We need a small four-wheeled robot that levels fresh concrete to a laser plane. A regional water utility lays protective concrete over the waterproofing membrane on reservoir roofs, and crews still rake and strike it by hand. It will buy by tender, with its contractors on the same terms. Plan on 200 robots a year. The tender scores price, so factory cost should stay under €18,000. We're a sheet-metal and machining shop with two welders. There's tooling money for a couple of simple moulds, none for casting dies.

It should finish a strip 1 m wide, in layers of 30 to 100 mm, at 150 m² an hour or better, within 3 mm of the plane of the crew's own rotating laser. The wheels run on membrane and mesh, so expect 20 mm bars underfoot. Count on 500 N of push from the concrete ahead of it. It must run five hours on a 48 V battery, which one person can change on the roof. The utility's satellite antennas go on the usual 5/8-11 survey thread. Everything gets splashed and hosed down, so IP54.

It goes up on a small hoist, so 225 kg at most, and has to fit a space 2.1 m long, 1.5 m wide and 1.9 m high when parked. It must also climb a 1 in 8 ramp, and move between lanes at 0.7 m/s with the operator holding a button. When it drives by itself it has to stop if it touches somebody.

---

### What the roof and the concrete ask

I size for 200 kg, a sum of estimated group masses. The specification carries 175 kg as its nominal figure.

- **Striking:** 500 N at a 220 mm tyre radius is 500 × 0.22 / 4 = 28 N m a wheel.
- **Ramp:** 200 × 9.81 × sin 7.1° = 243 N, or 13 N m a wheel.
- **Turning on the spot:** with friction of 0.7, the tyres resist with 0.7 × 1,962 N × 0.255 m = 350 N m, which asks 65 N m a wheel.
- **Blade end caught on a bar:** the controller caps the drives in a pass at 60 N m, as push and bars ask 52 and rolling drag comes on top. The wheels' pull is then 4 × 60 / 0.22 = 1,091 N. At the blade's end, 0.56 m out, it twists the head by 611 N m.
- **Bars:** 20 mm under the trailing wheels would lift a rigidly held plate by 20 × 1,277 / 510 = 50 mm.

The last two shape the machine.

### Layout: strike, then close, behind the wheels

The head trails, so it fills the wheel tracks. A steel blade strikes the concrete and a vibrating pan closes it.

| Choice | Taken | Rejected | Why |
|---|---|---|---|
| Steering | skid, fixed wheels | steered axle | no linkage in slurry, lower cost; the tyres scrub |
| Balance | 510 wheelbase, 8 kg steel nose block | longer chassis | more wheelbase raises turning torque and length |
| Height sensing | masts on the scraper | masts on the body | body pitch would enter the reading |
| Plate height | floats on the concrete | held by the lift | a bar would lift it 50 mm |
| Roll | free, centred by springs | a fifth actuator | saves a drive and its driver channel |

The masts stand 505 mm from the middle, inside the blade's ends, which helps the machine through its 1.5 m width.

### Four sealed wheel drives

A 0.64 N m servo on an 80:1 reducer gives 0.64 × 80 × 0.88 = 45 N m rated. Peak is 120 N m, so 65 N m turns are short-term work. By itself the robot turns with its wheels at 30 mm/s, so a half-turn takes π × 295 / 30 = 31 s; after a 10 m lane of 100 s, the torque that heats the motors averages √((100 × 28² + 31 × 65²) / 131) = 40 N m, against 45 rated. Rolling drag may add only 8 N m a wheel in the pass, and must be measured in concrete. At 3,000 rpm the tyre runs at 0.86 m/s; the drive holds it to about 0.8.

Two 6205 bearings carry each axle, so the reducer carries no wheel load. In a turn, 981 N down and 0.7 of that sideways put about 173 N m on the hub keyseat: 173,000 / 1,250 mm³ = 138 MPa in C45. The keyseat's notch raises this and rolling reverses it, so the axle's fatigue life must be worked out.

### Letting the plate ride while the body pitches

An arm 566 long and a tie rod keep the head nearly upright. As the arm swings from level to 8° down, the pan's tilt changes by less than 0.2°.

The lift actuator's pin runs in a 36 mm slot. At the slot's end it carries the head; at mid-slot the head floats about 55 mm each way, more than the 50 needed. Lifting takes about 269 N m over a lever of 153 to 186 mm, at most 1.8 kN against 2.5 kN rated.

Heave is then free, but pitch is not. The body therefore rocks on the chassis, driven by a 4 kN actuator on a 136 mm lever. Even without the battery's help, arm and head ask 54 kg × 9.81 × 0.85 m / 0.135 m = 3.3 kN. A wheel meeting a 20 mm bar at 100 mm/s starts up a 24.6° slope: 46 mm/s over 510 mm is 5.2°/s. The drive gives 20 / 136 = 8.4°/s.

### Roll, and the caught blade

A 30 mm shaft turns in two taper roller bearings. When the blade catches, its pull and the tie rod's push, 2.65 kN together, also act through the arm's pin 80 mm below the shaft and add 212 N m across the 611. That makes 647 N m, or 647,000 / 2,651 mm³ = 244 MPa; normalised C45 yields at about 305. The worst of its six M6 screws sees about 9.4 kN; their class and preload are still to be set so that the joint stays shut.

Two 30 N/mm springs stand 55 mm from the centre, preloaded by 10 mm. At 8° they move 7.7 mm, so neither goes slack.

### Striking to the laser

Each side has two 100 mm links and a 1 kN actuator with 120 mm of stroke. The edge works from 78 above the sole to 42 below it. At the steepest link, 500 × tan 38° plus 186 N of weight is 577 N, within one actuator's rating. One swivel has a slot, so unequal strokes cannot bind the beam.

### Shaking the pan and not the carrier

Two sector weights total 10.1 kg·mm; at 3,000 rpm they give 0.0101 × 314² = 1 kN. The motor stands on a bridge bolted to the pan's walls, with no weld between it and the flexing sole. Four soft rubber mounts part the pan from the carrier.

The carrier's 38.1 mm square tube has a 9.5 mm wall. It is 1.8 times as stiff in bending as a 3.2 mm wall, to keep the side brackets from ringing at 50 Hz.

### Pieces a sheet-metal shop can make

Price and 200 a year rule out die castings. Tabs and slots locate the body's lugs and keels for the two welders, and pin bores are reamed in line after welding.

| Family | Material | Process and what it asks |
|---|---|---|
| Chassis, frame, arm | S235, some S355 | laser, fold, saw; vents in closed tubes |
| Panels | DC01 | laser, rolled corners |
| Carrier plates, pan, doors | 5052-H32 | laser, some folded |
| Beam, ribs, links, blocks | 6061-T6 | sawn or milled bar and extrusion |
| Axles, hubs, pins, roll shaft | C45 | turned, bearing seats ground |
| Blade | S355 | laser, folded wings, slots for setting |
| Lid | ASA | vacuum formed, drafted |
| Lever boot | EPDM | two-part mould |

Aluminium goes into most of the head, which overhangs farthest. Bought parts include wheels, servos, reducers, actuators, battery, electronics and laser receivers. Two turned posts carry the 5/8-11 antenna threads, 580 mm apart.

### Leads, stopping and access

Motor leads hang in a slack S between body and chassis. One harness runs down beside the arm to a junction box under it, and coiled leads serve the receivers.

The stop button, bumper edge and radio stop open two contactors in series and set the brakes. Unless the operator holds the button, speed stays at or below 150 mm/s. Stopping takes 7.5 mm of delay and 2.3 mm of braking, within the edge's 18 mm of overtravel.

Weldments are coated first. Then come wheel units, body frame, electronics, shell, arm, carrier, tie rod, scraper, vibrating plate and masts. Gearmotors come out through a belly hatch, and the 16 kg battery through either door.

### Check against the brief

The model that follows still lacks the extra edges, proven carrier welds, stiffer tower web, steel wear sheet and larger pack or lower draw asked for here, and the controller's limits of 60 N m in a pass, 30 mm/s in turns and 100 mm/s in reverse; all hold up its release.

| Target | Verdict |
|---|---|
| 1 m strip | met: pan 1,007 mm, blade 1,120 mm |
| 30 to 100 mm layers | clearance met: lowest bolt heads 135 mm up; traction in 100 mm of concrete to be tested |
| 150 m²/h | to be tested; 0.1 m/s × 1 m gives 360 before turns and overlap; a 31 s half-turn after each 10 m leaves 275 |
| 3 mm to the laser | to be tested |
| 500 N push, 20 mm bars | drives not yet shown: (500 + 981 × tan 24.6°) × 0.22 / 4 = 52 N m a wheel, which leaves 8 under the 60 N m cap for drag; if concrete takes more, cap, carrier and motors must grow; float met by calculation; accuracy over bars to be tested |
| Five hours, 48 V | missed on paper: 1,920 Wh allows 384 W and the specification draws 385, with nothing over for ageing or cold. It needs a larger pack or a lower draw, then a test |
| One-person battery change | 16 kg before any larger pack, with handles; to be tested |
| Antenna thread | met |
| IP54 | to be tested |
| 225 kg | to be weighed; estimate 200 without the added edges, wear sheet, stronger web and welds, and any larger pack |
| Parked size | met: about 1.83 × 1.32 × 1.67 m, head down, leads included |
| 1 in 8 ramp | to be tested; estimated tipping at about 12° when starting. The edges, wear sheet and stronger web and welds that the head must gain lower this, so it must be worked out again with their weight. A stop in reverse brakes at 0.5 g, against tan 12° = 0.21, so the controller holds reverse to 100 mm/s, button or not. Even a dead stop from there lifts the mass centre, about 0.4 m up, by no more than 100² / (2 × 9,810) = 0.5 mm; with the head down the ramp, tipping takes 400 × (1 − cos 4.9°) = 1.5 mm. This too must be worked out again with the added weight, and tested |
| 0.7 m/s | met forward: 0.8 |
| Stops on touch | met by calculation ahead; **missed at the sides and head**, which have no edge. Edges must run along both sides and round the head, above the concrete; how to carry them clear of the wheels, the moving blade and the coiled leads is still to be worked out. Turns by itself are slow, at a cost in output, as the head's corners swing over four times as fast as the wheels: 30 × 1,301 / 295 = 132 mm/s |
| 200 a year | suited to shop and tooling; capacity to be tested |
| €18,000 | not costed; parts and hours must be priced before release; served by free roll, skid steering, cut and folded parts |

Weak spots, all still open:

- Skid turns may mark the membrane. The utility has yet to say what scrubbing it stands; if none, the robot needs mats to turn on or steered wheels.
- A caught blade may leave a small set in the tower web, which must be stiffened until it springs back.
- Wet concrete attacks the pan's aluminium wherever its coat wears, so the sole needs a replaceable steel wear sheet, its weight counted in the ramp's sums.
- Fatigue margin at the carrier's welds is thin, so the first robot carries a strain gauge there. A crack could drop the pan or blade, so the welds must be strengthened, at some weight, until the readings show a safe life.

design.py (build123d, millimetres) builds the pieces and their assembly, and ends with product, the parts list, where each made piece names the folder of its shop programs. Its other words: bodies: what moves as one, the first standing still; joins: how the copies of a body hold; joints: a tree, each at 0 in the pose drawn; stops: copies that meet at the end of a range; loops: pins that close a linkage; couples: gears, screws, belts and cables; rolls: how it runs on the floor; springs: their two ends; cables: drawn only; order: each copy with the way it comes from, and how far; show: about six seconds of the product at work; along: threaded on before the wire is fixed; bends: pressed aside as the other moves; yearly: how many are made in a year; spec: the ratings, loads, sizes and flows of such a product; drives: what moves each axis; tools: tool points with their payload. Part 1 of 4:

FILE: design.py
"""Four-wheel concrete laser screed robot with a 1 m head. X across, Y along the travel (the head trails at -Y), Z up."""
import math
from contextlib import contextmanager

from build123d import *


T1, T2, T3, T4, T5, T6, T10 = 1.52, 1.9, 3.04, 3.42, 4.76, 6.35, 9.53  # stock sheet
CLEAR = {3: 3.4, 4: 4.5, 5: 5.5, 6: 6.6, 8: 9, 10: 11, 12: 13.5}
PITCH = {3: 0.5, 4: 0.7, 5: 0.8, 6: 1, 8: 1.25, 10: 1.5, 12: 1.75, 16: 2}
CLINCH = {4: (5.4, 7.9, 2), 6: (8.7, 11, 4)}  # clinch nuts: hole, body, height
STANDOFF_D, STANDOFF_L = 7.1, {"tub": 4, "door": 5, "lid": 6}  # pressed M5 standoffs: they take the covers' screws and limit the gaskets' squeeze
GASKET = 3  # soft foam, which the standoffs leave about 2 thick
FLAT_BAR = (19.05, 9.525)
SIDES = (-1, 1)
CUT = Mode.SUBTRACT

# Wheels and chassis
TYRE_R, BEAD_D, TREAD_PITCHES = 220, 254, 30
AXLE_Y, TRACK_X = 255, 295
CHASSIS_X, CHASSIS_Y, CHASSIS_Z, CHASSIS_NOSE = 170, 375, (140, 270), 55
BELLY_INSET, HATCH, HATCH_LAP, DRAIN_D = 4, (132, 285), 26, 25  # half sizes of the opening through which the drives are changed
HATCH_X, HATCH_Y = (half + HATCH_LAP / 2 for half in HATCH)
HATCH_SCREWS = [(HATCH_X * a, HATCH_Y * b / 2) for a in (-1, 0, 1) for b in range(-2, 3) if a or abs(b) == 2]
BELLY_Z = CHASSIS_Z[0] + BELLY_INSET
DUCT_AT, DECK_DUCT_AT, DUCT_D = (0, -72), (0, -190), 44  # the motor cables run a slack S from the deck to the body's floor
DUCT_WAY, EDGE_WAY = (8, 9), (0, 16)  # holes of its grommets
DUCT_WAYS = [(7, [(DUCT_WAY[0] * a, DUCT_WAY[1] * b) for a in SIDES for b in SIDES]), (6, [(0, 0)]), (4, [EDGE_WAY])]
BUMPER_X, BUMPER_Y, BUMPER_LEG, BUMPER_R, BUMPER_TUBE, EDGE = 312, 567, 70, 57, (19.05, 3.175), (20, 30)  # the safety edge switches after 4 and gives 18 more
BUMPER_BOLTS, BUMPER_ROOT = [(342, TYRE_R + z) for z in (-6, 30)], (322, TYRE_R - 20, TYRE_R + 44)
DECK_TOP = CHASSIS_Z[1] + T2
NOSE_Y, NOSE_Z, NOSE_BLOCK = CHASSIS_Y - BELLY_INSET, 235, (324, 50.8, 63.5)  # the bolted nose keeps the leading wheels loaded
NOSE_SCREWS, GLAND_WELL = [(100 * a, NOSE_Z + 17 * b) for a in SIDES for b in SIDES], 22
BOOT_Y, BOOT_FLANGE, BOOT_STEPS, BOOT_WALL, BOOT_LIP = 4, (40, 62, 2.5), ((25, 47, 11), (20, 38, 20)), 1.5, 0.3  # half sizes and heights
BOOT_SCREWS = [(33 * s, BOOT_Y + y) for s in SIDES for y in (-52, 0, 52)]

# The body rocks on the chassis: (y, z) of the pins
ROCK_Z, ROCK_POSE, ROCK_LUG_Y, KEEL_Y = 316, 6, 70, (-204, 260)
TAB, TAB_PLAY, KEEL_TABS = 16, 0.1, (-120, 200)  # lugs and keels are tabbed into slots and welded from both sides
TORQUE_TUBE, LEVER_EYE, PITCH_PIN, PITCH_RANGE, ACCESS_D = (38.1, 3.175), (14, -136), (AXLE_Y + 32, TYRE_R - 32), (-33, 5), 28
CROSSBAR_Y = PITCH_PIN[0] + 22  # anchors the pitch actuator
PITCH_EYE = tuple(Vector(*LEVER_EYE).rotate(Axis.Z, -ROCK_POSE) + Vector(0, ROCK_Z))[:2]
FLOOR_Z = 350
FLOOR_TOP = FLOOR_Z + T3

# Wheel unit, along the axle from the chassis side outward
SPIGOT_D, SPIGOT_L, HOUSING_FLANGE, HOUSING_D, HOUSING_L = 60, 9, (110, 12), 70, 92
HOUSING_BOLTS = [(32 * a, 32 * b) for a in SIDES for b in SIDES]
WHEEL_BEARING, WHEEL_BEARINGS_Z = (25, 52, 15), (-9, 66)  # 6205
SEAL, SEAL_Z, SPACER = (32, 52, 7), 84, (25.4, 31.75)
AXLE_ENDS, AXLE_DRIVE_D, AXLE_THREAD_Z = (-95, 163), 18, -26
HUB_WASHER = (17, 40, 6)
HUB_Z, HUB_FACE, HUB_END, HUB_D, HUB_FLANGE, SHIELD = 98, 130, 134, 114, 10, (72, 80, 86)
WHEEL_BOLTS = [(48 * math.cos(k * math.pi / 3), 48 * math.sin(k * math.pi / 3)) for k in range(6)]
RIM_PILOT, RIM_DISC = 60, 3.5
HUB_KEY, HUB_KEY_Z, DRIVE_KEY, DRIVE_KEY_Z = (8, 7, 25, 4), 115, (6, 6, 40, 3.5), -66  # DIN 6885: width, height, length, depth in the shaft
OUTPUT_Z = (AXLE_ENDS[0] + T5 - 1, AXLE_THREAD_Z + T5 - 2)  # the reducer's output slides on its key, 2 clear of the axle's shoulder
OUTPUT_COLLAR = (44, -42, -30)
INPUT_Z, MOTOR_FACE, MOTOR_L, MOTOR_FLANGE, RATIO = -60, 85, 140, 8, 80
HUB_SCREW = (-12, 4, -15)  # clamps the reducer's input on the motor shaft
MOTOR_BOLTS = [(24.75 * a, 24.75 * b) for a in SIDES for b in SIDES]  # 60 mm servo flange, 70 circle

# Body
SHELL_X, SHELL_Y, SHELL_Z, CORNER_R = 210, (-215, 470), (485, 851), 36
WINDOW_X, WINDOW_Z = 125, 770
DOOR_Y, DOOR_T, DOOR_RIB, DOOR_RIBS_Z = (-129, 419), 2.28, (19.05, 9.525, 1.6, 450), (517.5, 818.5)  # angles that keep its long edges on the gasket
DOOR_SCREWS = [(y, z) for y in (-116, 145, 406) for z in (503, 668, 833) if (y, z) != (145, 668)]
VENT_AT, VENT_SIZE, VENT_DEPTH, VENT_FLANGE, FAN_SIZE, FAN_T = (148, 598), 148, 25, 3, 140, 25
FAN_SCREWS = [(62.25 * a, 62.25 * b) for a in SIDES for b in SIDES]
LID_WALL, LID_PLAY, LID_SKIRT, LID_BEVEL, LID_DRAFT = 3, 3.6, 17, 24, 3
LID_TOP = SHELL_Z[1] + LID_SKIRT + LID_BEVEL + LID_WALL
LID_SCREWS = [(-76, 859), (380, 859)]
FRAME_X, FRAME_Y = SHELL_X - T1, (SHELL_Y[0] + CORNER_R + 1, SHELL_Y[1] - CORNER_R - 1)
RIM_Z, LID_SEAL = (839, 867), (4.8, 12)  # upstand inside the lid, and its foam tape
SPINE_W, SPINE_END = 56, 18  # carries the antenna posts under the lid
ANTENNAS_Y, ANTENNA_D, POST_D, POST_H, COAX_X = (-160, 420), 185, 31.75, 100, 40
STUD_D, STUD_PITCH, STUD_L = 15.875, 2.309, 16  # 5/8-11 survey antenna stud
LAMPS = [(150 * s, 412) for s in SIDES]
PANEL_HOLE = 22.5
STOP_AT, KEY_AT, RESET_AT, COLLAR_D = (55, 690), (-55, 690), (-77, 570), 60
TRAY_LOW, TRAY_HIGH, TRAY_FRONT, TRAY_TOP, TRAY_R = (175, 430), (207, 467), -212, 487, 40  # half width and far end
TRAY_SEAM_Y, CHARGE_Z = 380, 425
BULK_Y = SHELL_Y[0] + T1
BULK_BACK = BULK_Y + T5
BULK_X, BULK_TOP = (110, 168), 838
BULK_RIB_X, BULK_BAR_Z = 60, 733  # stiffeners behind the lugs
EYE_X, EYE_Z = 150, 822
WHIPS = [(x, 797) for x in (-60, 0, 60)]
PANEL_SCREWS = [(147 * s, 510) for s in SIDES]
SOCKETS, SOCKET_DS = [(88 * s, z) for z in (705, 600) for s in SIDES], (24, 28, 20, 20)
SOCKET_ENDS = (14, 48)  # behind and before the bulkhead's face
FRAME_TUBE, EYE_BLOCK_L, POST_Y, BRACE_X = 25.4, 25, 380, 135
FRAME_WALL, FRAME_R, ARM_R, EXTRUDED_R = 3.175, 4.5, 3, 0.5  # corner radii of the tubes
TOP_RAIL_Y = (BULK_BACK + EYE_BLOCK_L, SHELL_Y[1] - T1 - T3 - EYE_BLOCK_L)  # the shell drops on freely; a shim at each far eye then fills the gap

# Electrics
BATTERY, BATTERY_Y, STRAP_W, STRAP_X = (260, 200, 220), 295, 38.1, 148
BATTERY_PLUGS = [(40, -75), (-40, -75), (0, 75)]  # minus, plus, charge
BATTERY_SHIFT = 33  # once over the sill, it moves so far toward the head to pass the posts
STRAP_T, STRAP_R, STRAP_FOOT, STRAP_IN = 2, 4, STRAP_X + 12, BATTERY[0] / 2 + 0.3
STRAP_PAD, STRAP_H = (250, 38, 6), BATTERY[2] + 4  # the strap's feet seat on the floor, and its foam pad is squeezed onto the battery
MOUNTS, MOUNT_H = [(108 * s, y) for s in SIDES for y in (-165, 155)], 20
DRIVE_PLATE_Z = FLOOR_TOP + MOUNT_H
FLOOR_DRAINS = [(0, -170), (0, 150)]
CONTROL_Z, CONTROL_Y, CONTROL_SCREWS_Y = 735, (-142, 130), (-120, 100)  # clear of the battery, which comes out by either door
BOARD, BOARD_R, BOARD_Y, STANDOFF_H = (150, 90, 1.6), 3, 70, 8
BOARD_HOLES = [(69 * a, 39 * b) for a in SIDES for b in SIDES]
BOARD_PLUGS = {"supply": (-54, 36), "satellite": (-30, 36), "radio": (-4, 36), "safety": (24, 36), "lamps": (50, 36),
               "drives": (-50, -36), "left mast": (-26, -36), "right mast": (-4, -36), "tilt": (24, -36), "fans": (54, -36)}
PLUG_H, EAR = 10, (20, 14, 3)
UNITS = {  # case size; plugs on its top
    "Wheel drive": ((45, 150, 110), [(0, 55), (0, -55), (0, 30), (0, 0)]),
    "Actuator driver": ((120, 80, 50), [(-45, 26), (-15, 26), (15, 26), (-45, -26), (45, -26), (-15, 0)]),
    "Vibrator driver": ((50, 80, 45), [(-12, 26), (12, 26), (0, -26), (-12, 0)]),
    "Contactor": ((56, 56, 66), [(-16, -14), (16, -14), (0, 16)]),
    "Main fuse": ((30, 80, 36), [(0, 28), (0, -28), (0, 0)]),
    "Bus block": ((80, 70, 40), [(-28, 22), (20, 22), (-30, -22), (-10, -22), (10, -22), (30, -22)]),
    "Converter": ((100, 70, 32), [(-36, 0), (10, -20)]),
    "Safety relay": ((45, 100, 60), [(-10, 36), (10, 36), (-10, 12), (10, 12), (-10, -12), (10, -12), (-10, -36), (10, -36)]),
    "Satellite receiver": ((90, 60, 25), [(30, 18), (-30, -18), (-30, 18)]),
    "Radio": ((80, 60, 25), [(-28, 18), (-28, -18), (0, -18), (28, -18), (28, 18)]),
}
ON_DRIVE_PLATE = [("Wheel drive", -100, 0, 180), ("Wheel drive", 100, 0, 0), ("Actuator driver", -26, -140, 0), ("Vibrator driver", 74, -131, 0),
                  ("Contactor", -12, 133, 180), ("Contactor", -72, 133, 180), ("Main fuse", 72, 115, 270), ("Bus block", 0, 55, 0)]
ON_CONTROL_TRAY = [("Converter", -62, -25, 0), ("Safety relay", 85, -40, 0), ("Satellite receiver", -72, -108, 0), ("Radio", 16, -108, 0)]
POWER_UNITS = {name for name, *_ in ON_DRIVE_PLATE}

# Linkage: (y, z) of the pins
ARM_PIVOT, ARM_L, ARM_TUBE, ARM_IN = (-240, 485), 566, (25.4, 38.1, 2), 71.5
ARM_EYE, ARM_PLATE_Y, BOX_Y = (-370, 43), (-25, -260), -495  # from the arm's pivot
FLOAT, FLOAT_LUG_T = 36, T4  # the lift pin's slot lets the head ride 55 up or down on the concrete
ARM_PLATE_HOLES = [(40 * s, y) for s in SIDES for y in (-60, -150)]
ARM_POSE, NOD_POSE = 4.5, 2
ARM_OUT = ARM_IN + ARM_TUBE[0]
PIVOT_D, PIVOT_BUSH, LINK_BUSH = 16, (16, 18, 10, 24, 1), (12, 14, 12, 20, 1.5)  # bushes: bore, outside, length, flange, its thickness
PIN_HEX, PIN_THREAD = 22.225, 20
SIDE_PLAY, ROCK_PLAY = 0.5, 1  # at each bush of a welded fork
BUSH_X = ARM_IN - PIVOT_BUSH[4] - SIDE_PLAY
LIFT_PIN, LIFT_LUGS_W, LIFT_EYE_W, LIFT_RANGE = (-240, 672), 30, 19, (-46, 64)
LIFT_EYE = tuple(Vector(*ARM_EYE).rotate(Axis.Z, -ARM_POSE) + Vector(*ARM_PIVOT))[:2]
PITCH_PIVOT = (ARM_PIVOT[0] - ARM_L, ARM_PIVOT[1])
TIE_PIN, TIE_D, TIE_L, TIE_TAP, TIE_TAPER = (-250, 748), 17.462, 551, 22, (15, 18)  # the rod lies parallel to the arm, so the head keeps its pitch as it floats
BALL_W, TIE_SEAT = 14, 14  # the rod ends' balls, and the seats of their spacers
KEEL_X = CHASSIS_X - T5 - PIVOT_BUSH[4] - ROCK_PLAY
BLOCK_Y, BLOCK_BASE, BLOCK_NECK, BLOCK_R = (-30, 42), 18, 26, 36
ROLL_Z, ROLL_POSE, ROLL_LIMIT = 565, 2.5, 8
ROLL_BEARING, ROLL_SEAL, ROLL_FLANGE, ROLL_COLLAR = (30, 55, 17), (40, 55, 7), (63, 12), 3  # two 32006 taper roller bearings, back to back
ROLL_SEATS, ROLL_BORE, ROLL_WASHER = (26, 22), 49, (21, 37, 3)  # depths from the block's faces
ROLL_BOLTS = [(24 * math.sin(k * math.pi / 3), 24 * math.cos(k * math.pi / 3)) for k in range(6)]
CUP_SEAT = ROLL_BEARING[1] - 0.04  # P7, as aluminium wants
BUFFER_X, BUFFER_Y, BUFFER, STOP_W, STOP_TOP = 55, -15, (30, 15), 31.75, 586
SPRING_Y, SPRING_WIRE, SPRING_D, SPRING_COILS, SPRING_FREE, SPRING_L = 22, 3.5, 22, 8, 62, 52  # two springs of 30 N/mm level the head
SEAT_FLANGE, SEAT_SPIGOT, SEAT_CUP, SEAT_CUP_DEPTH = (24, 5), (13.4, 5), 12.5, 3  # a seat on each spring takes the tip of a jack screw
SEAT_DRILLED = SEAT_CUP_DEPTH + 0.3 * 11  # to the drill's point; the screw's tip, 11 across, bears on the cone
JACK_L, JACK_NOSE = 35, 19  # the screw, and the nose that it stands in, which passes 3 over the seat of the free spring
WEB_BACK = PITCH_PIVOT[0] + BLOCK_Y[0] - ROLL_COLLAR - ROLL_FLANGE[1]
BLOCK_FACES = [PITCH_PIVOT[0] + y for y in BLOCK_Y]
CONE_FACES = (BLOCK_FACES[0] + ROLL_SEATS[0] - ROLL_BEARING[2], BLOCK_FACES[1] - ROLL_SEATS[1] + ROLL_BEARING[2])
SHOULDER_Z = PITCH_PIVOT[1] + BLOCK_BASE
JACK_Z = SHOULDER_Z + SPRING_L + SEAT_FLANGE[1] - SEAT_CUP_DEPTH + JACK_L
STOP_Z = ROLL_Z + (SHOULDER_Z + BUFFER[1] - ROLL_Z + (BUFFER_X + STOP_W / 2) * math.sin(math.radians(ROLL_LIMIT))) / math.cos(math.radians(ROLL_LIMIT))

# Head, with the roll at zero
TOWER_Y, TOWER_PIN_Z, TOWER_X, TOWER_KNEES, TOWER_FOOT, TOWER_W = -870, TIE_PIN[1], (20, 130), (700, 500), 378, (40, 84)
WEB_T = T10  # the web and its shelves carry the whole head from the roll shaft into the legs
SHELVES = {"lower": (522, 47), "upper": (605, 37)}  # underside, depth
TUBE, TUBE_WALL, TUBE_Z = 38.1, 9.525, 410  # on a thinner wall the side brackets ring at the vibrator's 50 Hz and crack the tube's seams
BRACKET_X, BRACKET_W = 370, 50
BRACKET_GAP = BRACKET_W - 2 * T6
EYE_W = BRACKET_GAP - 0.8
HEIGHT_PIN, HEIGHT_RANGE = (-766, 660), (-32, 88)
LINK_Y, LINKS_Z, LINK_L, LINK_POSE, LINK_R = -886, (250, 334), 100, 15, 12
LINK_W = EYE_W - 2 * LINK_BUSH[4]
LINK_SHANK, LINK_BLEND = 10, 10  # the waist clears the pan's lip, which rises on its isolators when it carries the head
LINK_SPAN = LINKS_Z[1] - LINKS_Z[0]
CARRIAGE = (LINK_Y + LINK_L * math.cos(math.radians(LINK_POSE)), LINKS_Z[0] + LINK_L * math.sin(math.radians(LINK_POSE)))
CARRIAGE_EYE, CARRIAGE_BLOCK_Y, CARRIAGE_BLOCK_TOP, SWIVEL_UP = (20, 117), 14, 75, 48  # from its lower pin
HEIGHT_EYE = (CARRIAGE[0] + CARRIAGE_EYE[0], CARRIAGE[1] + CARRIAGE_EYE[1])
CARRIAGE_BLOCK = (22.225, 101.6)
SWIVEL_PIN, SWIVEL_PINS_L, SWIVEL_BUSH, THRUST = 20, (50, 40), (20, 23, 16.5, 30, 1.5), (20.1, 36, 1.5)
SWIVEL_REACH, SWIVEL_PLAY = 42, 0.3
SWIVEL_SLOT = (13, 3)  # inward and outward of its pin: it takes up unequal strokes and the welded spans of carrier and scraper
INSERT = (16, 24, 22)  # steel thread inserts, on which the swivel pins' shoulders seat
SWIVEL = (SWIVEL_PINS_L[0] - 2 * SWIVEL_BUSH[4] - SWIVEL_PLAY, SWIVEL_PINS_L[1] - THRUST[2] - SWIVEL_PLAY)
CARRIAGE_FACE = CARRIAGE[0] + CARRIAGE_BLOCK_Y + CARRIAGE_BLOCK[0]
SWIVEL_Y, SWIVEL_Z = CARRIAGE_FACE + SWIVEL_PINS_L[0] / 2, CARRIAGE[1] + SWIVEL_UP
HANG_X, BEAM_PAD = BRACKET_X + SWIVEL_REACH, (50.8, 41.275, 22.225)
BEAM, BEAM_X, BEAM_Y = (50.8, 88.9, 3.175), 464, SWIVEL_Y + 4
BEAM_TOP = SWIVEL_Z - SWIVEL[1] / 2 - SWIVEL_PLAY - BEAM_PAD[2]
BEAM_FACE = BEAM_Y + BEAM[0] / 2
BLADE_Z, BLADE_H, BLADE_X, BLADE_WING, BLADE_T = BEAM_TOP - BEAM[1] - 38, 130, 520, 40, 2.28  # the edge works from 42 below the pan's sole to 78 above it
BLADE_BOLTS = [(x, BEAM_TOP - BEAM[1] / 2) for x in (-440, -270, -90, 90, 270, 440)]
BEAM_SLEEVE = (6.725, 9.525)  # keeps the bolts from crushing the tube
HOLDER, HOLDER_L = (76.2, 38.1, 4.76), 300
MAST_X, MAST_Y, MAST_D, MAST_WALL, MAST_L = 505, BEAM_FACE - HOLDER[0] / 2, 44.45, 2, 1235
FOOT_Z, FOOT_T, FOOT_SEAT, MAST_SOCKET = BEAM_TOP - BEAM[1] - 6, 12.7, 6, 45.4  # the sockets take the coated tube as extruded
CLAMP_W, CLAMP_H, CLAMP_SCREW_Y, CAP_X = 84, 22, 32, 30
CLAMP_BORE = 44.7  # takes the mast with its coat of powder; the knobs draw the cap onto it
RECEIVER_D, RECEIVER_H, RECEIVER_SOCKET, RECEIVER_PORT = 112, (58, 380, 392), 45, 28  # tops of base, window and cap
FOOT_PLATE_Y, FOOT_PLATE_X, FOOT_PLATE_Z = -936, 48, (207, 325)
HANGER_BOLTS, HANGER_SPACER = [(36 * s, z) for s in SIDES for z in (225, 305)], (25, 20)  # solid spacers: on rubber here, the hangers would ring at the vibrator's 50 Hz
UPRIGHT_Y = FOOT_PLATE_Y - T6 - HANGER_SPACER[1]
PAN_X, PAN_Y, PAN_Z, PAN_BACK, PAN_NOSE, PAN_LIP, PAN_R, PAN_T = 500, (-1200, -845), 110, 176, (-885, 155), 200, 6, T5
PAN_WALLS, PAN_BOLTS_Z = (PAN_Y[0] + PAN_T, PAN_Y[1] - PAN_T), (160, 180)
ISOLATOR = (40, 40)
HANGER, HANGER_END = (63.5, 38.1, 3.175), 12.7
HANGER_Y = (PAN_WALLS[0] + ISOLATOR[1], PAN_WALLS[1] - ISOLATOR[1])
HANGER_MIDDLE, HANGER_SPAN = (sum(HANGER_Y) / 2, sum(PAN_BOLTS_Z) / 2), HANGER_Y[1] - HANGER_Y[0] - 2 * HANGER_END
HANGER_SLOPE = math.atan((PAN_BOLTS_Z[1] - PAN_BOLTS_Z[0]) / HANGER_SPAN)
RIB_X, RIB_T, RIB_Z, RIB_TAP, PAD_TOP, PAD_T = 128, 16, (142, 186), 23, 174, T10
PAD_RELIEF = (5, 50)  # the pad's seams end short of the back wall, which twists the ribs
VIBRATOR_Y, VIBRATOR_H, VIBRATOR_FOOT = -1035, 52, 8
WEIGHT_R, WEIGHT_ANGLE, WEIGHT_HUB, WEIGHT_X = 32, 120, 20, (52, 87)  # a sector weight under each of the vibrator's covers
VIBRATOR_BOLTS = [(25 * a, 52 * b) for a in SIDES for b in SIDES]
COVER_LUGS = [(30 * a, 30 * b) for a in SIDES for b in SIDES]
SENSOR_BOLTS_X = 32
COVER_SCREWS, COVER_GAP = [(105 * a, 9 * b) for a in SIDES for b in SIDES], 1.6  # a washer fills the gap that the cover's fold needs
KNOB_D, KNOB_L = 32, 50
ACTUATORS = {  # eye width, tube size, tube's mouth, motor diameter, motor length, pin distance, range
    "Lift": (LIFT_EYE_W, 44, 280, 50, 140, math.dist(LIFT_PIN, LIFT_EYE), LIFT_RANGE),
    "Pitch": (LIFT_EYE_W, 44, 210, 50, 120, math.dist(PITCH_PIN, PITCH_EYE), PITCH_RANGE),
    "Height": (EYE_W, 40, 222, 38, 105, math.dist(HEIGHT_PIN, HEIGHT_EYE), HEIGHT_RANGE),
}

X, Y, Z = Vector(1, 0, 0), Vector(0, 1, 0), Vector(0, 0, 1)


# ---------------------------------------------------------------- features

def across(axis, at):
    """The sketch plane square to an axis: (y, z) for X, (x, z) for Y, (x, y) for Z."""
    return Plane.YZ.offset(at) if axis is X else Plane.XZ.offset(-at) if axis is Y else Plane.XY.offset(at)


def outline(*corners):
    """A sketch through corners (u, v) or (u, v, radius)."""
    spots, runs = [Vector(*c[:2]) for c in corners], []
    for k, (p, corner) in enumerate(zip(spots, corners)):
        a, b = (spots[k - 1] - p).normalized(), (spots[(k + 1) % len(spots)] - p).normalized()
        r, half = corner[2] if len(corner) > 2 else 0, math.radians(a.get_angle(b)) / 2
        runs.append([p + a * (r / math.tan(half)), p + (a + b).normalized() * (r / math.sin(half) - r), p + b * (r / math.tan(half))] if r else [p])
    arcs = [Edge.make_three_point_arc(*run) for run in runs if len(run) == 3]
    lines = [Edge.make_line(a[-1], b[0]) for a, b in zip(runs, runs[1:] + runs[:1]) if (a[-1] - b[0]).length > 1e-6]
    return Face(Wire(arcs + lines))


def oblong(u, v, r=0):
    return outline((u[0], v[0], r), (u[1], v[0], r), (u[1], v[1], r), (u[0], v[1], r))


def both(half):
    return -half, half


def lug(centre, r, first, last):
    """A sketch from two base points, tangent round an eye."""
    c, a, b = Vector(*centre), Vector(*first), Vector(*last)
    hand = math.copysign(1, (a - c).cross(b - c).Z)
    touch = [c + (p - c).normalized().rotate(Axis.Z, turn * math.degrees(math.acos(r / (p - c).length))) * r for p, turn in ((a, -hand), (b, hand))]
    crown = c - ((a - c).normalized() + (b - c).normalized()).normalized() * r
    return Face(Wire([Edge.make_line(a, touch[0]), Edge.make_three_point_arc(touch[0], crown, touch[1]), Edge.make_line(touch[1], b), Edge.make_line(b, a)]))


def folded(line, t, r):
    """The section of a sheet that lies to the left of a line of corners, with inside radius r."""
    spots = [Vector(*p) for p in line]
    lefts = [Z.cross((b - a).normalized()) for a, b in zip(spots, spots[1:])]
    near, far = [line[0]], [tuple(spots[0] + lefts[0] * t)[:2]]
    for p, a, b in zip(spots[1:], lefts, lefts[1:]):
        inward = a.cross(b).Z > 0
        near.append((p.X, p.Y, r + t if inward else r))
        far.append((*tuple(p + (a + b) * (t / (1 + a.dot(b))))[:2], r if inward else r + t))
    return outline(*near, line[-1], tuple(spots[-1] + lefts[-1] * t)[:2], *far[::-1])


def slab(sketch, axis, span, mode=Mode.ADD):
    extrude(across(axis, min(span)) * sketch, abs(span[1] - span[0]), dir=axis, mode=mode)


def rounds(d, centres, axis, span, mode=Mode.ADD):
    discs = [across(axis, min(span)) * Pos(*c) * Face(Wire.make_circle(d / 2)) for c in centres]
    extrude(discs, abs(span[1] - span[0]), dir=axis, mode=mode)


def holes(d, centres, axis, span=(-2000, 2000)):
    rounds(d, centres, axis, span, CUT)


def turned(*profile, place=Location(), mode=Mode.ADD):
    """Revolves corners (diameter, z) or (diameter, z, radius) about the Z of a place."""
    section = outline(*[(c[0] / 2, *c[1:]) for c in profile])
    revolve(place * (Plane.XZ * section), Axis.Z.located(place), mode=mode)


def stand(point, way, x=None):
    """The place at a point whose Z points that way."""
    return Location(Plane(point, x_dir=x, z_dir=way))


def tapped(d, depth, point, way):
    """A blind thread; its core hole runs three pitches deeper and ends in the drill's point."""
    core, end = round(d - PITCH[d] + 0.01, 1), depth + 3 * PITCH[d]
    turned((0, 0), (d, 0), (d, depth), (core, depth), (core, end), (0, end + 0.3 * core), place=stand(point, way), mode=CUT)


def hexagon(flats):
    return outline(*[(flats / math.sqrt(3) * math.cos(k * math.pi / 3), flats / math.sqrt(3) * math.sin(k * math.pi / 3)) for k in range(6)])


def box_section(w, h, wall, r=0):
    return Face(oblong(both(w / 2), both(h / 2), r).outer_wire(), [oblong(both(w / 2 - wall), both(h / 2 - wall), max(r - wall, 0)).outer_wire()])


def moved(points, by):
    return [(u + by[0], v + by[1]) for u, v in points]


O = [(0, 0)]


# ---------------------------------------------------------------- chassis and wheels

def chassis_line(inset):
    y, z, nose = CHASSIS_Y - inset, CHASSIS_Z[0] + inset, CHASSIS_NOSE
    return [(-y, CHASSIS_Z[1]), (-y, z + nose), (nose - y, z), (y - nose, z), (y, z + nose), (y, CHASSIS_Z[1])]


def make_chassis_side():
    with BuildPart() as part:
        line = chassis_line(0)
        slab(outline(line[0], *[(*p, 8) for p in line[1:-1]], line[-1]), X, both(T5 / 2))
        slab(lug((0, ROCK_Z), 22, (-ROCK_LUG_Y, CHASSIS_Z[1]), (ROCK_LUG_Y, CHASSIS_Z[1])), X, both(T5 / 2))
        holes(PIVOT_D, [(0, ROCK_Z)], X)
        holes(ACCESS_D, [(0, round(PITCH_EYE[1]))], X)  # reaches the pitch actuator's pin
        holes(CLEAR[8], BUMPER_BOLTS, X)
        for y in both(AXLE_Y):
            holes(SPIGOT_D + 0.4, [(y, TYRE_R)], X)
            holes(CLEAR[8], moved(HOUSING_BOLTS, (y, TYRE_R)), X)
    return part.part


def make_chassis_belly():
    with BuildPart() as part:
        slab(folded(chassis_line(BELLY_INSET), T2, 2.5), X, both(CHASSIS_X - T5))
        slab(hatch_outline(0), Z, CHASSIS_Z, CUT)
        holes(STANDOFF_D, HATCH_SCREWS, Z)
        holes(CLINCH[6][0], NOSE_SCREWS, Y, (0, CHASSIS_Y))
        holes(12.2, [(0, NOSE_Z)], Y, (0, CHASSIS_Y))
    return part.part


def hatch_outline(lap):
    return oblong(*[both(half + lap) for half in HATCH], 10)


def make_hatch():
    with BuildPart() as part:
        slab(hatch_outline(HATCH_LAP), Z, (0, T3))
        holes(CLEAR[5], HATCH_SCREWS, Z)
        holes(DRAIN_D, O, Z)
    return part.part


def make_hatch_gasket():
    with BuildPart() as part:
        slab(hatch_outline(HATCH_LAP), Z, (0, GASKET))
        slab(hatch_outline(0), Z, (0, GASKET), CUT)
        holes(STANDOFF_D + 0.9, HATCH_SCREWS, Z)
    return part.part


def make_deck():
    with BuildPart() as part:
        with BuildSketch():
            RectangleRounded(2 * CHASSIS_X, 2 * CHASSIS_Y, 5)
            with Locations((0, 5)), GridLocations(LIFT_LUGS_W - T5, 1, 2, 1):
                RectangleRounded(T5 + 3, 74, 1, mode=CUT)  # for the pitch levers
            with GridLocations(2 * CHASSIS_X, 1, 2, 1):
                Rectangle(2 * T5 + 1, 2 * ROCK_LUG_Y + 2, mode=CUT)
        extrude(amount=T2)
        holes(DUCT_D, [DECK_DUCT_AT], Z)
        holes(STANDOFF_D, BOOT_SCREWS, Z)
    return part.part


def boot_outline(half_x, half_y, r):
    return oblong(both(half_x), (BOOT_Y - half_y, BOOT_Y + half_y), r)


def boot_form(inset):
    """The boot's two steps, less a wall."""
    with BuildPart() as form:
        for half_x, half_y, h in BOOT_STEPS:
            extrude(boot_outline(half_x - inset, half_y - inset, 8 - inset), h - inset, dir=Z, taper=3)
    return form.part


def make_lever_boot():
    """Seals the deck's slots: its two lips grip the pitch levers, and its step flexes as they swing."""
    half_x, half_y, thick = BOOT_FLANGE
    top = DECK_TOP + BOOT_STEPS[1][2] - ROCK_Z
    ends = lever_sketch().rotate(Axis.Z, -ROCK_POSE).intersect(Edge.make_line((-100, top), (100, top))).edges()[0].bounding_box()
    with BuildPart() as part:
        slab(boot_outline(half_x, half_y, 8), Z, (0, thick))
        add(boot_form(0))
        add(boot_form(BOOT_WALL), mode=CUT)
        for x in both((LIFT_LUGS_W - T5) / 2):
            slab(oblong((x - T5 / 2 + BOOT_LIP, x + T5 / 2 - BOOT_LIP), (ends.min.X + BOOT_LIP, ends.max.X - BOOT_LIP), 0.5), Z, (0, 30), CUT)
        holes(STANDOFF_D + 0.9, BOOT_SCREWS, Z)
    return part.part


def make_boot_frame():
    with BuildPart() as part:
        slab(boot_outline(*BOOT_FLANGE[:2], 8), Z, (0, T2))
        slab(boot_outline(BOOT_STEPS[0][0] + 1, BOOT_STEPS[0][1] + 1, 9), Z, (0, T2), CUT)
        holes(CLEAR[5], BOOT_SCREWS, Z)
    return part.part


def make_nose_block():
    w, depth, h = NOSE_BLOCK
    with BuildPart() as part:
        slab(oblong((0, depth), (NOSE_Z - h / 2, NOSE_Z + h / 2)), X, both(w / 2))
        holes(CLEAR[6], NOSE_SCREWS, Y)
        holes(GLAND_WELL, [(0, NOSE_Z)], Y)
    return part.part


def make_chassis_crossbar():
    with BuildPart() as part:
        slab(box_section(FRAME_TUBE, FRAME_TUBE, FRAME_WALL, FRAME_R), X, both(CHASSIS_X - T5))
        holes(4, [(40, 0)], Z, (0, FRAME_TUBE))  # weld vent
    return part.part


def make_pitch_lug():
    base = CROSSBAR_Y - PITCH_PIN[0]
    with BuildPart() as part:
        slab(lug((0, 0), 14, *[(base, z) for z in both(FRAME_TUBE / 2)]), X, both(T5 / 2))
        holes(10, O, X)
    return part.part


def bumper_path():
    with BuildLine() as line:
        FilletPolyline((-BUMPER_X, -BUMPER_LEG), (-BUMPER_X, 0), (BUMPER_X, 0), (BUMPER_X, -BUMPER_LEG), radius=BUMPER_R)
    return line.wire()


def make_bumper():
    w, wall = BUMPER_TUBE
    with BuildPart() as part:
        sweep(across(Y, -BUMPER_LEG) * Pos(-BUMPER_X, 0) * box_section(w, w, wall, 2), bumper_path())
    return part.part


def make_safety_edge():
    h, depth = EDGE
    with BuildPart() as part:
        sweep(across(Y, -BUMPER_LEG) * Pos(-BUMPER_X - BUMPER_TUBE[0] / 2, 0) * outline((0, -h / 2), (0, h / 2), (-depth, h / 2, 7), (-depth, -h / 2, 7)), bumper_path())
    return part.part


def make_bumper_arm():
    (root, low, high), half = BUMPER_ROOT, BUMPER_TUBE[0] / 2
    with BuildPart() as part:
        slab(outline((root, low, 6), (CHASSIS_Y, low, 40), (BUMPER_Y - half, TYRE_R - half), (BUMPER_Y - half, TYRE_R + half), (CHASSIS_Y, high, 40), (root, high, 6)), X, both(T6 / 2))
        holes(CLEAR[8], BUMPER_BOLTS, X)
    return part.part


def make_tube_plug():
    w, wall = BUMPER_TUBE
    with BuildPart() as part:
        slab(oblong(both(w / 2), both(w / 2), 2), Z, (0, 4))
        slab(oblong(both(w / 2 - wall + 0.04), both(w / 2 - wall + 0.04), 1), Z, (-12, 0))
    return part.part


def make_grommet(d, sheet, ways=()):
    with BuildPart() as part:
        turned((0, -2), (d + 4, -2), (d + 4, 0), (d, 0), (d, sheet), (d + 6, sheet), (d + 6, sheet + 2), (0, sheet + 2))
        for bore, centres in ways:
            holes(bore, centres, Z)
    return part.part


def make_axle_housing():
    seat, (flange, thick), inner, outer = WHEEL_BEARING[1] - 0.01, HOUSING_FLANGE, WHEEL_BEARINGS_Z[0] + WHEEL_BEARING[2], WHEEL_BEARINGS_Z[1]
    with BuildPart() as part:
        spigot = SPIGOT_D - 0.04
        turned((seat + 1, -SPIGOT_L), (spigot - 1, -SPIGOT_L), (spigot, 0.5 - SPIGOT_L), (spigot, 0), (flange, 0), (flange, thick - 1), (flange - 2, thick),
               (HOUSING_D, thick, 2), (HOUSING_D, HOUSING_L - 1), (HOUSING_D - 2, HOUSING_L), (seat + 2, HOUSING_L), (seat, HOUSING_L - 1),
               (seat, outer), (46, outer), (46, inner), (seat, inner), (seat, 0.5 - SPIGOT_L))
        holes(CLEAR[8], HOUSING_BOLTS, Z)
    return part.part


def keyseat(key, z, d):
    w, _, length, depth = key
    half = (w - 0.03) / 2  # P9
    slab(oblong(both(half), (z - length / 2, z + length / 2), half), X, (d / 2 - depth, d), CUT)


def make_axle():
    (start, end), seat, collar = AXLE_ENDS, WHEEL_BEARING[0] + 0.01, WHEEL_BEARINGS_Z[1] + WHEEL_BEARING[2]
    drive, hub, step = AXLE_DRIVE_D - 0.02, WHEEL_BEARING[0] - 0.02, WHEEL_BEARINGS_Z[0] + 1
    with BuildPart() as part:
        turned((0, start), (drive - 2, start), (drive, start + 1), (drive, AXLE_THREAD_Z), (20, AXLE_THREAD_Z + 1), (20, step - 3), (17.6, step - 3), (17.6, step),
               (seat - 1, step), (seat, step + 0.5), (seat, collar), (SEAL[0] - 2, collar), (SEAL[0], collar + 1), (SEAL[0], HUB_Z), (hub, HUB_Z),
               (hub, HUB_END - 1.5), (hub - 1, HUB_END - 1), (16, HUB_END - 1), (16, end - 1.5), (13, end), (0, end))
        tapped(6, 16, (0, 0, start), Z)  # also the centre for turning and grinding
        keyseat(HUB_KEY, HUB_KEY_Z, WHEEL_BEARING[0])
        keyseat(DRIVE_KEY, DRIVE_KEY_Z, AXLE_DRIVE_D)
    return part.part


def make_sleeve(bore, d, length):
    with BuildPart() as part:
        turned((bore, 0), (d, 0), (d, length), (bore, length))
    return part.part


def make_axle_spacer():
    return make_sleeve(*SPACER, WHEEL_BEARINGS_Z[1] - WHEEL_BEARINGS_Z[0] - WHEEL_BEARING[2])


def make_hub():
    bore, (lip_in, lip_out, lip_z), back, pilot = WHEEL_BEARING[0], SHIELD, HUB_FACE - HUB_FLANGE, RIM_PILOT - 0.1
    with BuildPart() as part:
        turned((bore + 1, HUB_Z), (lip_in, HUB_Z), (lip_in, lip_z), (lip_out, lip_z), (lip_out, back, 2), (HUB_D - 2, back), (HUB_D, back + 1), (HUB_D, HUB_FACE - 1),
               (HUB_D - 2, HUB_FACE), (pilot, HUB_FACE), (pilot, HUB_END - 0.5), (pilot - 1, HUB_END), (bore, HUB_END), (bore, HUB_Z + 0.5))
        slab(oblong((0, bore / 2 + 3.3), both(HUB_KEY[0] / 2)), Z, (lip_z, HUB_END), CUT)
        holes(8, WHEEL_BOLTS, Z)
    return part.part


def make_key(key):
    w, h, length, _ = key
    with BuildPart() as part:
        slab(oblong(both(w / 2), both(length / 2), w / 2), X, (0, h))
    return part.part


def make_rim():
    face, seat = HUB_FACE - (TRACK_X - CHASSIS_X), BEAD_D
    half = [(228, 9), (seat, 15), (seat, 27.5), (seat + 26, 27.5), (seat + 26, 34, 2), (seat + 18, 34), (seat + 14, 30.5), (seat - 6, 30.5, 3), (seat - 6, 17), (222, 11)]
    with BuildPart() as part:
        turned(*half, *[(c[0], -c[1], *c[2:]) for c in half[::-1]])
        turned((RIM_PILOT, face), (126, face, 6), (152, face + 13, 8), (224, -2), (224, 1.5), (152, face + 13 + RIM_DISC, 10), (124, face + RIM_DISC, 3), (RIM_PILOT, face + RIM_DISC))
        holes(CLEAR[8], WHEEL_BOLTS, Z)
        with Locations((0, 0, -10)), PolarLocations(92, 6, 30):
            Cylinder(14, 40, align=(Align.CENTER, Align.CENTER, Align.MIN), mode=CUT)
        turned((0, 0), (11, 0), (8, 22), (0, 22), place=stand((116, 0, 11), (-0.6, 0, 0.8)))  # valve
    return part.part


def make_tyre():
    d, step = 2 * TYRE_R, 360 / TREAD_PITCHES
    half = [(d - 14, 14, 30), (d - 44, 44, 22), (326, 46, 40), (BEAD_D + 32, 30), (BEAD_D + 28, 27.5), (BEAD_D, 27.5), (BEAD_D, 17), (BEAD_D + 32, 20), (330, 38), (d - 56, 35), (d - 30, 12)]
    crown = [(d - 26, 1.5), (d, 1.5), (d, 8), (d - 6, 19), (d - 34, 19)]
    shoulder = [(d - 36, 23), (d - 9, 23), (d - 32, 43), (d - 70, 47), (d - 70, 41)]
    with BuildPart() as part:
        turned(*half, *[(c[0], -c[1], *c[2:]) for c in half[::-1]])
        blocks = []
        for side in SIDES:
            for row, phase in ((crown, 0.25 * side), (shoulder, -0.25 * side)):
                block = revolve(Plane.XZ * outline(*[(u / 2, v * side) for u, v in row]), Axis.Z, 0.64 * step, mode=Mode.PRIVATE)
                blocks += [block.rotate(Axis.Z, (k + phase - 0.32) * step) for k in range(TREAD_PITCHES)]
        add(blocks)
    return part.part


def make_reducer():
    with BuildPart() as part:
        slab(oblong(both(42), both(42), 6), Z, (-100, 0))
        slab(oblong(both(30), (INPUT_Z - 30, INPUT_Z + 30), 4), X, (40, MOTOR_FACE))
        holes(SPIGOT_D, O, Z, (-21, 0))
        holes(35.1, O, Z)
        holes(OUTPUT_COLLAR[0] + 0.1, O, Z, (OUTPUT_COLLAR[1] - 0.05, OUTPUT_COLLAR[2] + 0.05))
        holes(25.1, [(0, INPUT_Z)], X, (0, MOTOR_FACE))
        holes(36.6, [(0, INPUT_Z)], X, (MOTOR_FACE - 26.5, MOTOR_FACE))
        holes(50, [(0, INPUT_Z)], X, (MOTOR_FACE - 4, MOTOR_FACE))
        holes(8, [(MOTOR_FACE + HUB_SCREW[2], INPUT_Z + HUB_SCREW[0])], Y, (-40, 0))  # reaches the clamping screw
        holes(8, HOUSING_BOLTS, Z, (-18, 0))
        holes(4, moved(MOTOR_BOLTS, (0, INPUT_Z)), X, (MOTOR_FACE - 12, MOTOR_FACE))
    return part.part


def make_reducer_output():
    (start, end), (collar, low, high) = OUTPUT_Z, OUTPUT_COLLAR
    with BuildPart() as part:
        turned((AXLE_DRIVE_D, start), (35, start), (35, low), (collar, low), (collar, high), (35, high), (35, end), (AXLE_DRIVE_D, end))
        slab(oblong((0, AXLE_DRIVE_D / 2 + 2.8), both(DRIVE_KEY[0] / 2)), Z, OUTPUT_Z, CUT)
    return part.part


def make_reducer_input():
    with BuildPart() as part:
        turned((0, -67.3), (25, -67.3), (25, -26), (36, -26), (36, -5), (14, -5), (14, -30), (0, -30))
        slab(oblong((0, 9.3), both(2.5)), Z, (-30, -5), CUT)
        slab(oblong((-20, 0), both(0.5)), Z, (-26, -5), CUT)  # slit of the clamping hub
        for d, span in ((4, (-20, 0)), (CLEAR[4], (0, HUB_SCREW[1])), (7.5, (HUB_SCREW[1], 20))):
            holes(d, [HUB_SCREW[::2]], Y, span)
    return part.part


def make_servo():
    with BuildPart() as part:
        slab(oblong(both(30), both(30), 4), Z, (0, MOTOR_FLANGE))
        slab(outline(*[p for a, b in ((1, 1), (-1, 1), (-1, -1), (1, -1)) for p in [(30 * a, 13 * b), (13 * a, 30 * b)][::a * b]]), Z, (MOTOR_FLANGE, MOTOR_L))
        rounds(49.96, O, Z, (-3, 0))
        rounds(16, [(0, MOTOR_L - 30)], X, (-44, -28))  # plug for power, brake and encoder
        holes(14.1, O, Z, (-3, 125))
        holes(30.6, O, Z, (19.8, 80.2))
        holes(CLEAR[4], MOTOR_BOLTS, Z)
    return part.part


def make_servo_rotor():
    with BuildPart() as part:
        turned((0, -30), (14, -30), (14, 20), (30, 20), (30, 80), (14, 80), (14, 124), (0, 124))
        slab(oblong((0, 9), both(2.5)), Z, (-28, -8))
    return part.part


# ---------------------------------------------------------------- frame and covers

def tab_slots(x, v, thick, axis):
    """The slots for the tabs of a pair of plates."""
    for u in both(x):
        slab(oblong((u - thick / 2 - TAB_PLAY, u + thick / 2 + TAB_PLAY), (v - TAB / 2 - TAB_PLAY, v + TAB / 2 + TAB_PLAY)), axis, both(T6), CUT)


def make_tray_floor():
    with BuildPart() as part:
        slab(oblong(both(TRAY_LOW[0] + 3), (SHELL_Y[0], TRAY_LOW[1] + 3), TRAY_R + 1), Z, (0, T3))
        holes(DUCT_D, [DUCT_AT], Z)
        holes(DRAIN_D, FLOOR_DRAINS, Z)
        holes(6, MOUNTS + [(x, BATTERY_Y) for x in both(STRAP_X)], Z)
        for y in KEEL_TABS:
            tab_slots(KEEL_X - T10 / 2, y, T10, Z)
    return part.part


def charge_place():
    slope = Vector(0, TRAY_HIGH[1] - TRAY_LOW[1], TRAY_TOP - FLOOR_TOP)
    return stand(Vector(0, TRAY_LOW[1], FLOOR_TOP) + slope * ((CHARGE_Z - FLOOR_TOP) / slope.Z), slope.cross(X), X)


def tray_skin(x, y):
    """The tray's sheet within two spans; its front is open for the bulkhead."""
    (x0, y0), (x1, y1) = TRAY_LOW, TRAY_HIGH
    with BuildPart() as form:
        slab(outline((-x0, FLOOR_TOP), (x0, FLOOR_TOP), (x1, TRAY_TOP), (-x1, TRAY_TOP)), Y, (TRAY_FRONT, y1))
        slab(outline((TRAY_FRONT, FLOOR_TOP), (y0, FLOOR_TOP), (y1, TRAY_TOP), (TRAY_FRONT, TRAY_TOP)), X, both(x1), Mode.INTERSECT)
        fillet(form.edges().filter_by(Plane.XY, reverse=True), TRAY_R)
    keep = Solid.make_box(x[1] - x[0], y[1] - y[0], 400, Plane((x[0], y[0], FLOOR_Z - 100)))
    return Solid.thicken(Shell(Shell(form.faces().filter_by(Plane.XY, reverse=True)).intersect(keep).faces()), -T1)


def make_tray_wall():
    with BuildPart() as part:
        add(tray_skin(both(SHELL_X), (TRAY_SEAM_Y, SHELL_Y[1])))
        with Locations(charge_place()):
            Cylinder(PANEL_HOLE / 2, 10, mode=CUT)
    return part.part


def make_tray_side(side):
    with BuildPart() as part:
        add(tray_skin(sorted((side * BULK_X[0], side * SHELL_X)), (SHELL_Y[0], TRAY_SEAM_Y)))
    return part.part


def make_left_tray_side():
    return make_tray_side(-1)


def make_right_tray_side():
    return make_tray_side(1)

def make_bulkhead():
    (low, high), step = BULK_X, TRAY_TOP + 0.2
    half = [(low, FLOOR_TOP), (low, step), (high, step, 4), (high, BULK_TOP, 8)]
    with BuildPart() as part:
        slab(outline(*half, *[(-c[0], *c[1:]) for c in half[::-1]]), Y, (0, T5))
        holes(CLEAR[12], [(x, EYE_Z) for x in both(EYE_X)], Y)
        for centre, d in zip(SOCKETS, SOCKET_DS):
            holes(d, [centre], Y)
        holes(6, WHIPS, Y)
        holes(5, PANEL_SCREWS, Y)
        for x, z, thick in ((BUSH_X, ARM_PIVOT[1], T10), (LIFT_LUGS_W / 2, LIFT_PIN[1], T5), (TOWER_X[0], TIE_PIN[1], T6)):
            tab_slots(x - thick / 2, z, thick, Y)
    return part.part


def make_bulkhead_rib():
    with BuildPart() as part:
        slab(oblong(both(FLAT_BAR[1] / 2), (0, FLAT_BAR[0])), Z, (0, BULK_BAR_Z - FLAT_BAR[1] / 2 - FLOOR_TOP))
    return part.part


def make_bulkhead_bar():
    with BuildPart() as part:
        slab(oblong((0, FLAT_BAR[0]), both(FLAT_BAR[1] / 2)), X, both(BRACE_X))
    return part.part


def make_brace():
    with BuildPart() as part:
        slab(outline((BULK_BACK, 780), (BULK_BACK, 710), (15, FLOOR_TOP), (75, FLOOR_TOP), (75, FLOOR_TOP + 10), (BULK_BACK + 10, 780)), X, both(T5 / 2))
    return part.part


def bulkhead_lug(pin, r, above, below, thick, bore):
    base = BULK_Y - pin[0]
    with BuildPart() as part:
        slab(lug((0, 0), r, (base, above), (base, -below)), X, both(thick / 2))
        slab(oblong((base, base + T5 - 0.5), both(TAB / 2)), X, both(thick / 2))
        holes(bore, O, X)
    return part.part


def make_pivot_lug():
    return bulkhead_lug(ARM_PIVOT, 17.5, 22, 40, T10, PIVOT_BUSH[1])


def make_lift_lug():
    return bulkhead_lug(LIFT_PIN, 14, 18, 26, T5, 10)


def make_tie_lug():
    return bulkhead_lug(TIE_PIN, 16, 18, 24, T6, TIE_SEAT)


def make_keel():
    top, (back, front) = FLOOR_Z - ROCK_Z, KEEL_Y
    with BuildPart() as part:
        slab(outline((back, top), (back, top - 12), (-24, -23, 20), (24, -23, 20), (front, top - 12), (front, top)), X, both(T10 / 2))
        for y in KEEL_TABS:
            slab(oblong((y - TAB / 2, y + TAB / 2), (top, top + T3 - 0.5)), X, both(T10 / 2))
        holes(PIVOT_BUSH[1], O, X)
    return part.part


def make_torque_tube():
    d, wall = TORQUE_TUBE
    with BuildPart() as part:
        turned(*[(u, z) for u, zs in ((d - 2 * wall, both(KEEL_X - T10)), (d, both(KEEL_X - T10)[::-1])) for z in zs])
    return part.part


def lever_sketch():
    return lug(LEVER_EYE, 14, (-29, 0), (29, 0))


def make_pitch_lever():
    with BuildPart() as part:
        slab(lever_sketch(), X, both(T5 / 2))
        slab(outline((-29, 0), (29, 0), (29, 28, 20), (-29, 28, 20)), X, both(T5 / 2))
        holes(TORQUE_TUBE[0] + 0.3, O, X)
        holes(10, [LEVER_EYE], X)
    return part.part


def make_top_rail():
    with BuildPart() as part:
        slab(box_section(FRAME_TUBE, FRAME_TUBE, FRAME_WALL, FRAME_R), Y, TOP_RAIL_Y)
        holes(5, [(0, y) for y in CONTROL_SCREWS_Y], Z, (0, FRAME_TUBE))
    return part.part


def make_frame_post():
    with BuildPart() as part:
        slab(box_section(FRAME_TUBE, FRAME_TUBE, FRAME_WALL, FRAME_R), Z, (0, EYE_Z - FRAME_TUBE / 2 - FLOOR_TOP))
        holes(4, [(0, 40)], X)  # weld vent
    return part.part


def make_eye_block():
    with BuildPart() as part:
        Box(FRAME_TUBE, EYE_BLOCK_L, FRAME_TUBE)
        holes(12, O, Y)
    return part.part


def make_eye_shim():
    """Slides sideways over the started eye bolt; its gauge is chosen to the gap"""
    half, r = FRAME_TUBE / 2, CLEAR[12] / 2
    with BuildPart() as part:
        slab(oblong((-half - 10, half), both(half), 2), Y, both(T3 / 2))
        slab(outline((FRAME_TUBE, -r), (FRAME_TUBE, r), (-r, r, r), (-r, -r, r)), Y, both(T3), CUT)
    return part.part


def make_front_panel():
    y, back = SHELL_Y[0], DOOR_Y[0] - 1
    with BuildPart() as part:
        slab(folded([(-SHELL_X, back), (-SHELL_X, y), (SHELL_X, y), (SHELL_X, back)], T1, CORNER_R - T1), Z, (SHELL_Z[0], SHELL_Z[1] - 0.2))
        slab(oblong(both(WINDOW_X), (0, WINDOW_Z), 15), Y, (y, back), CUT)
        holes(CLEAR[12], [(x, EYE_Z) for x in both(EYE_X)], Y)
        holes(CLEAR[6], WHIPS, Y)
        holes(CLEAR[5], PANEL_SCREWS, Y)
    return part.part


def make_rear_panel():
    y, front = SHELL_Y[1], DOOR_Y[1] + 1
    with BuildPart() as part:
        slab(folded([(SHELL_X, front), (SHELL_X, y), (-SHELL_X, y), (-SHELL_X, front)], T1, CORNER_R - T1), Z, (SHELL_Z[0], SHELL_Z[1] - 0.2))
        holes(CLEAR[12], [(x, EYE_Z) for x in both(EYE_X)], Y)
        holes(PANEL_HOLE, [STOP_AT, KEY_AT, RESET_AT], Y)
    return part.part


def make_switch_plate():
    r = COLLAR_D / 2 + 3
    with BuildPart() as part:
        slab(oblong((KEY_AT[0] - r, STOP_AT[0] + r), (STOP_AT[1] - r, STOP_AT[1] + r), r), Y, (0, T1))
        holes(PANEL_HOLE, [STOP_AT, KEY_AT], Y)
    return part.part


def door_opening():
    return oblong((DOOR_Y[0] + 26, DOOR_Y[1] - 26), (SHELL_Z[0] + 31, SHELL_Z[1] - 31), 15)


def make_door_frame():
    with BuildPart() as part:
        slab(oblong(FRAME_Y, (TRAY_TOP + 3, RIM_Z[1]), 0.5), X, both(T3 / 2))
        slab(door_opening(), X, both(T3), CUT)
        holes(STANDOFF_D, DOOR_SCREWS + LID_SCREWS, X)
    return part.part


def make_lid_rim():
    end = FRAME_Y[0] - SHELL_Y[0] - T1
    with BuildPart() as part:
        slab(folded([(-FRAME_X, end), (-FRAME_X, 0), (FRAME_X, 0), (FRAME_X, end)], T1, CORNER_R - 2 * T1), Z, (0, RIM_Z[1] - RIM_Z[0]))
    return part.part


def shell_inside(grow=0):
    return oblong(both(FRAME_X + grow), (SHELL_Y[0] + T1 - grow, SHELL_Y[1] - T1 + grow), CORNER_R - T1 + grow)


def make_lid_seal():
    thick, wide = LID_SEAL
    with BuildPart() as part:
        slab(shell_inside(thick), Z, both(wide / 2))
        slab(shell_inside(), Z, both(wide), CUT)
        holes(STANDOFF_D + 0.4, [(y, 0) for y, _ in LID_SCREWS], X)
    return part.part


def make_tray_seal():
    """One closed bead inside the shell: along the tray's rim, and over the bulkhead, whose lap behind the front panel's window it seals"""
    half, high = BULK_X[1], BULK_TOP - TRAY_TOP
    with BuildPart() as part:
        slab(shell_inside(), Z, (0, 3))
        slab(shell_inside(-6), Z, (0, 3), CUT)
        slab(outline((-half - 5, 0), (half + 5, 0), (half + 5, high + 5, 13), (-half - 5, high + 5, 13)), Y, (BULK_Y, BULK_BACK))
        slab(outline((-half, -1), (half, -1), (half, high, 8), (-half, high, 8)), Y, (SHELL_Y[0], 0), CUT)
        slab(oblong(both(SHELL_X), (RIM_Z[0] - TRAY_TOP, high + 5)), Y, (BULK_Y, BULK_Y + T1), CUT)
    return part.part


def make_door():
    with BuildPart() as part:
        slab(oblong(DOOR_Y, (SHELL_Z[0], SHELL_Z[1] - 1), 2), X, both(DOOR_T / 2))
        holes(FAN_SIZE - 10, [VENT_AT], X)
        holes(CLEAR[4], moved(FAN_SCREWS, VENT_AT), X)
        holes(CLEAR[5], DOOR_SCREWS, X)
    return part.part


def door_rib_corners():
    leg, foot, wall, _ = DOOR_RIB
    return [(0, 0), (leg, 0), (leg, wall), (wall, wall), (wall, foot), (0, foot)]


def make_door_rib():
    with BuildPart() as part:
        slab(outline(*door_rib_corners()), Z, both(DOOR_RIB[3] / 2))
    return part.part


def make_door_gasket():
    with BuildPart() as part:
        slab(oblong((DOOR_Y[0] + 2, DOOR_Y[1] - 2), (TRAY_TOP + 4, SHELL_Z[1] - 3), 3), X, both(GASKET / 2))
        slab(door_opening(), X, both(T3), CUT)
        holes(STANDOFF_D + 0.9, DOOR_SCREWS, X)
    return part.part


def make_vent_hood():
    half, room, corner = VENT_SIZE / 2, 67, 41
    with BuildPart() as part:
        slab(oblong(both(room + 3), both(room + 3), 6), Z, (0, VENT_DEPTH))
        fillet(part.edges().group_by(Axis.Z)[-1], 4)
        for x, y in FAN_SCREWS:  # reliefs for the screws
            slab(oblong((0.88 * x, 1.4 * x), (0.88 * y, 1.4 * y), 6), Z, (0, VENT_DEPTH), CUT)
        slab(oblong(both(half), both(half), 5), Z, (0, VENT_FLANGE))
        slab(outline(*[p for a, b in ((1, 1), (-1, 1), (-1, -1), (1, -1)) for p in [(room * a, corner * b), (corner * a, room * b)][::a * b]]), Z, (0, VENT_DEPTH - 8), CUT)
        for y in (-42, -14, 14, 42):
            slab(outline((y - 9, VENT_DEPTH), (y + 5, VENT_DEPTH), (y + 13, VENT_DEPTH - 8), (y + 5, VENT_DEPTH - 8)), X, both(48), CUT)
        holes(CLEAR[4], FAN_SCREWS, Z)
    return part.part


def make_fan():
    with BuildPart() as part:
        with BuildSketch():
            RectangleRounded(FAN_SIZE, FAN_SIZE, 8)
            Circle(FAN_SIZE / 2 - 4, mode=CUT)
            Circle(24)
        extrude(amount=FAN_T)
        with Locations((0, 0, 1.5)):
            Box(FAN_SIZE, 6, 3)
            Box(6, FAN_SIZE, 3)
        with PolarLocations(43, 7), Locations((0, 0, 14)):
            Box(42, 26, 1.5, rotation=(35, 0, 0))
        slab(oblong((-FAN_SIZE / 2 - PLUG_H, -FAN_SIZE / 2), both(5)), Z, (FAN_T - 10, FAN_T))  # plug
        holes(CLEAR[4], FAN_SCREWS, Z)
    return part.part


def lid_form(wall):
    """The lid's inside, grown by a wall."""
    mitre = wall * math.tan(math.pi / 8)
    with BuildPart() as form:
        extrude(shell_inside(LID_PLAY + wall), LID_SKIRT + mitre, dir=Z, taper=LID_DRAFT)
        extrude(form.faces().sort_by(Axis.Z)[-1], LID_BEVEL + wall - mitre, taper=45)
        fillet(form.edges().filter_by(Plane.XY).filter_by_position(Axis.Z, 1, 100), 6 + wall)
    return form.part


def make_lid():
    with BuildPart() as part:
        add(lid_form(LID_WALL))
        add(lid_form(0), mode=CUT)
        holes(CLEAR[8], [(0, y) for y in ANTENNAS_Y], Z)
        holes(12.2, [(COAX_X, y) for y in ANTENNAS_Y], Z)
        holes(PANEL_HOLE, LAMPS, Z)
        holes(CLEAR[5], moved(LID_SCREWS, (0, -SHELL_Z[1])), X)
    return part.part


def make_lid_spine():
    with BuildPart() as part:
        slab(oblong(both(SPINE_W / 2), (ANTENNAS_Y[0] - SPINE_END, ANTENNAS_Y[1] + SPINE_END), 8), Z, (-T3, 0))
        holes(CLEAR[8], [(0, y) for y in ANTENNAS_Y], Z)
    return part.part


def make_antenna_post():
    with BuildPart() as part:
        turned((0, 0), (POST_D, 0), (POST_D, POST_H - 1), (POST_D - 2, POST_H), (12.5, POST_H), (12.5, POST_H + 4), (STUD_D, POST_H + 4),
               (STUD_D, POST_H + STUD_L - 1.7), (12.5, POST_H + STUD_L), (0, POST_H + STUD_L))
        tapped(8, 20, (0, 0, 0), Z)
    return part.part
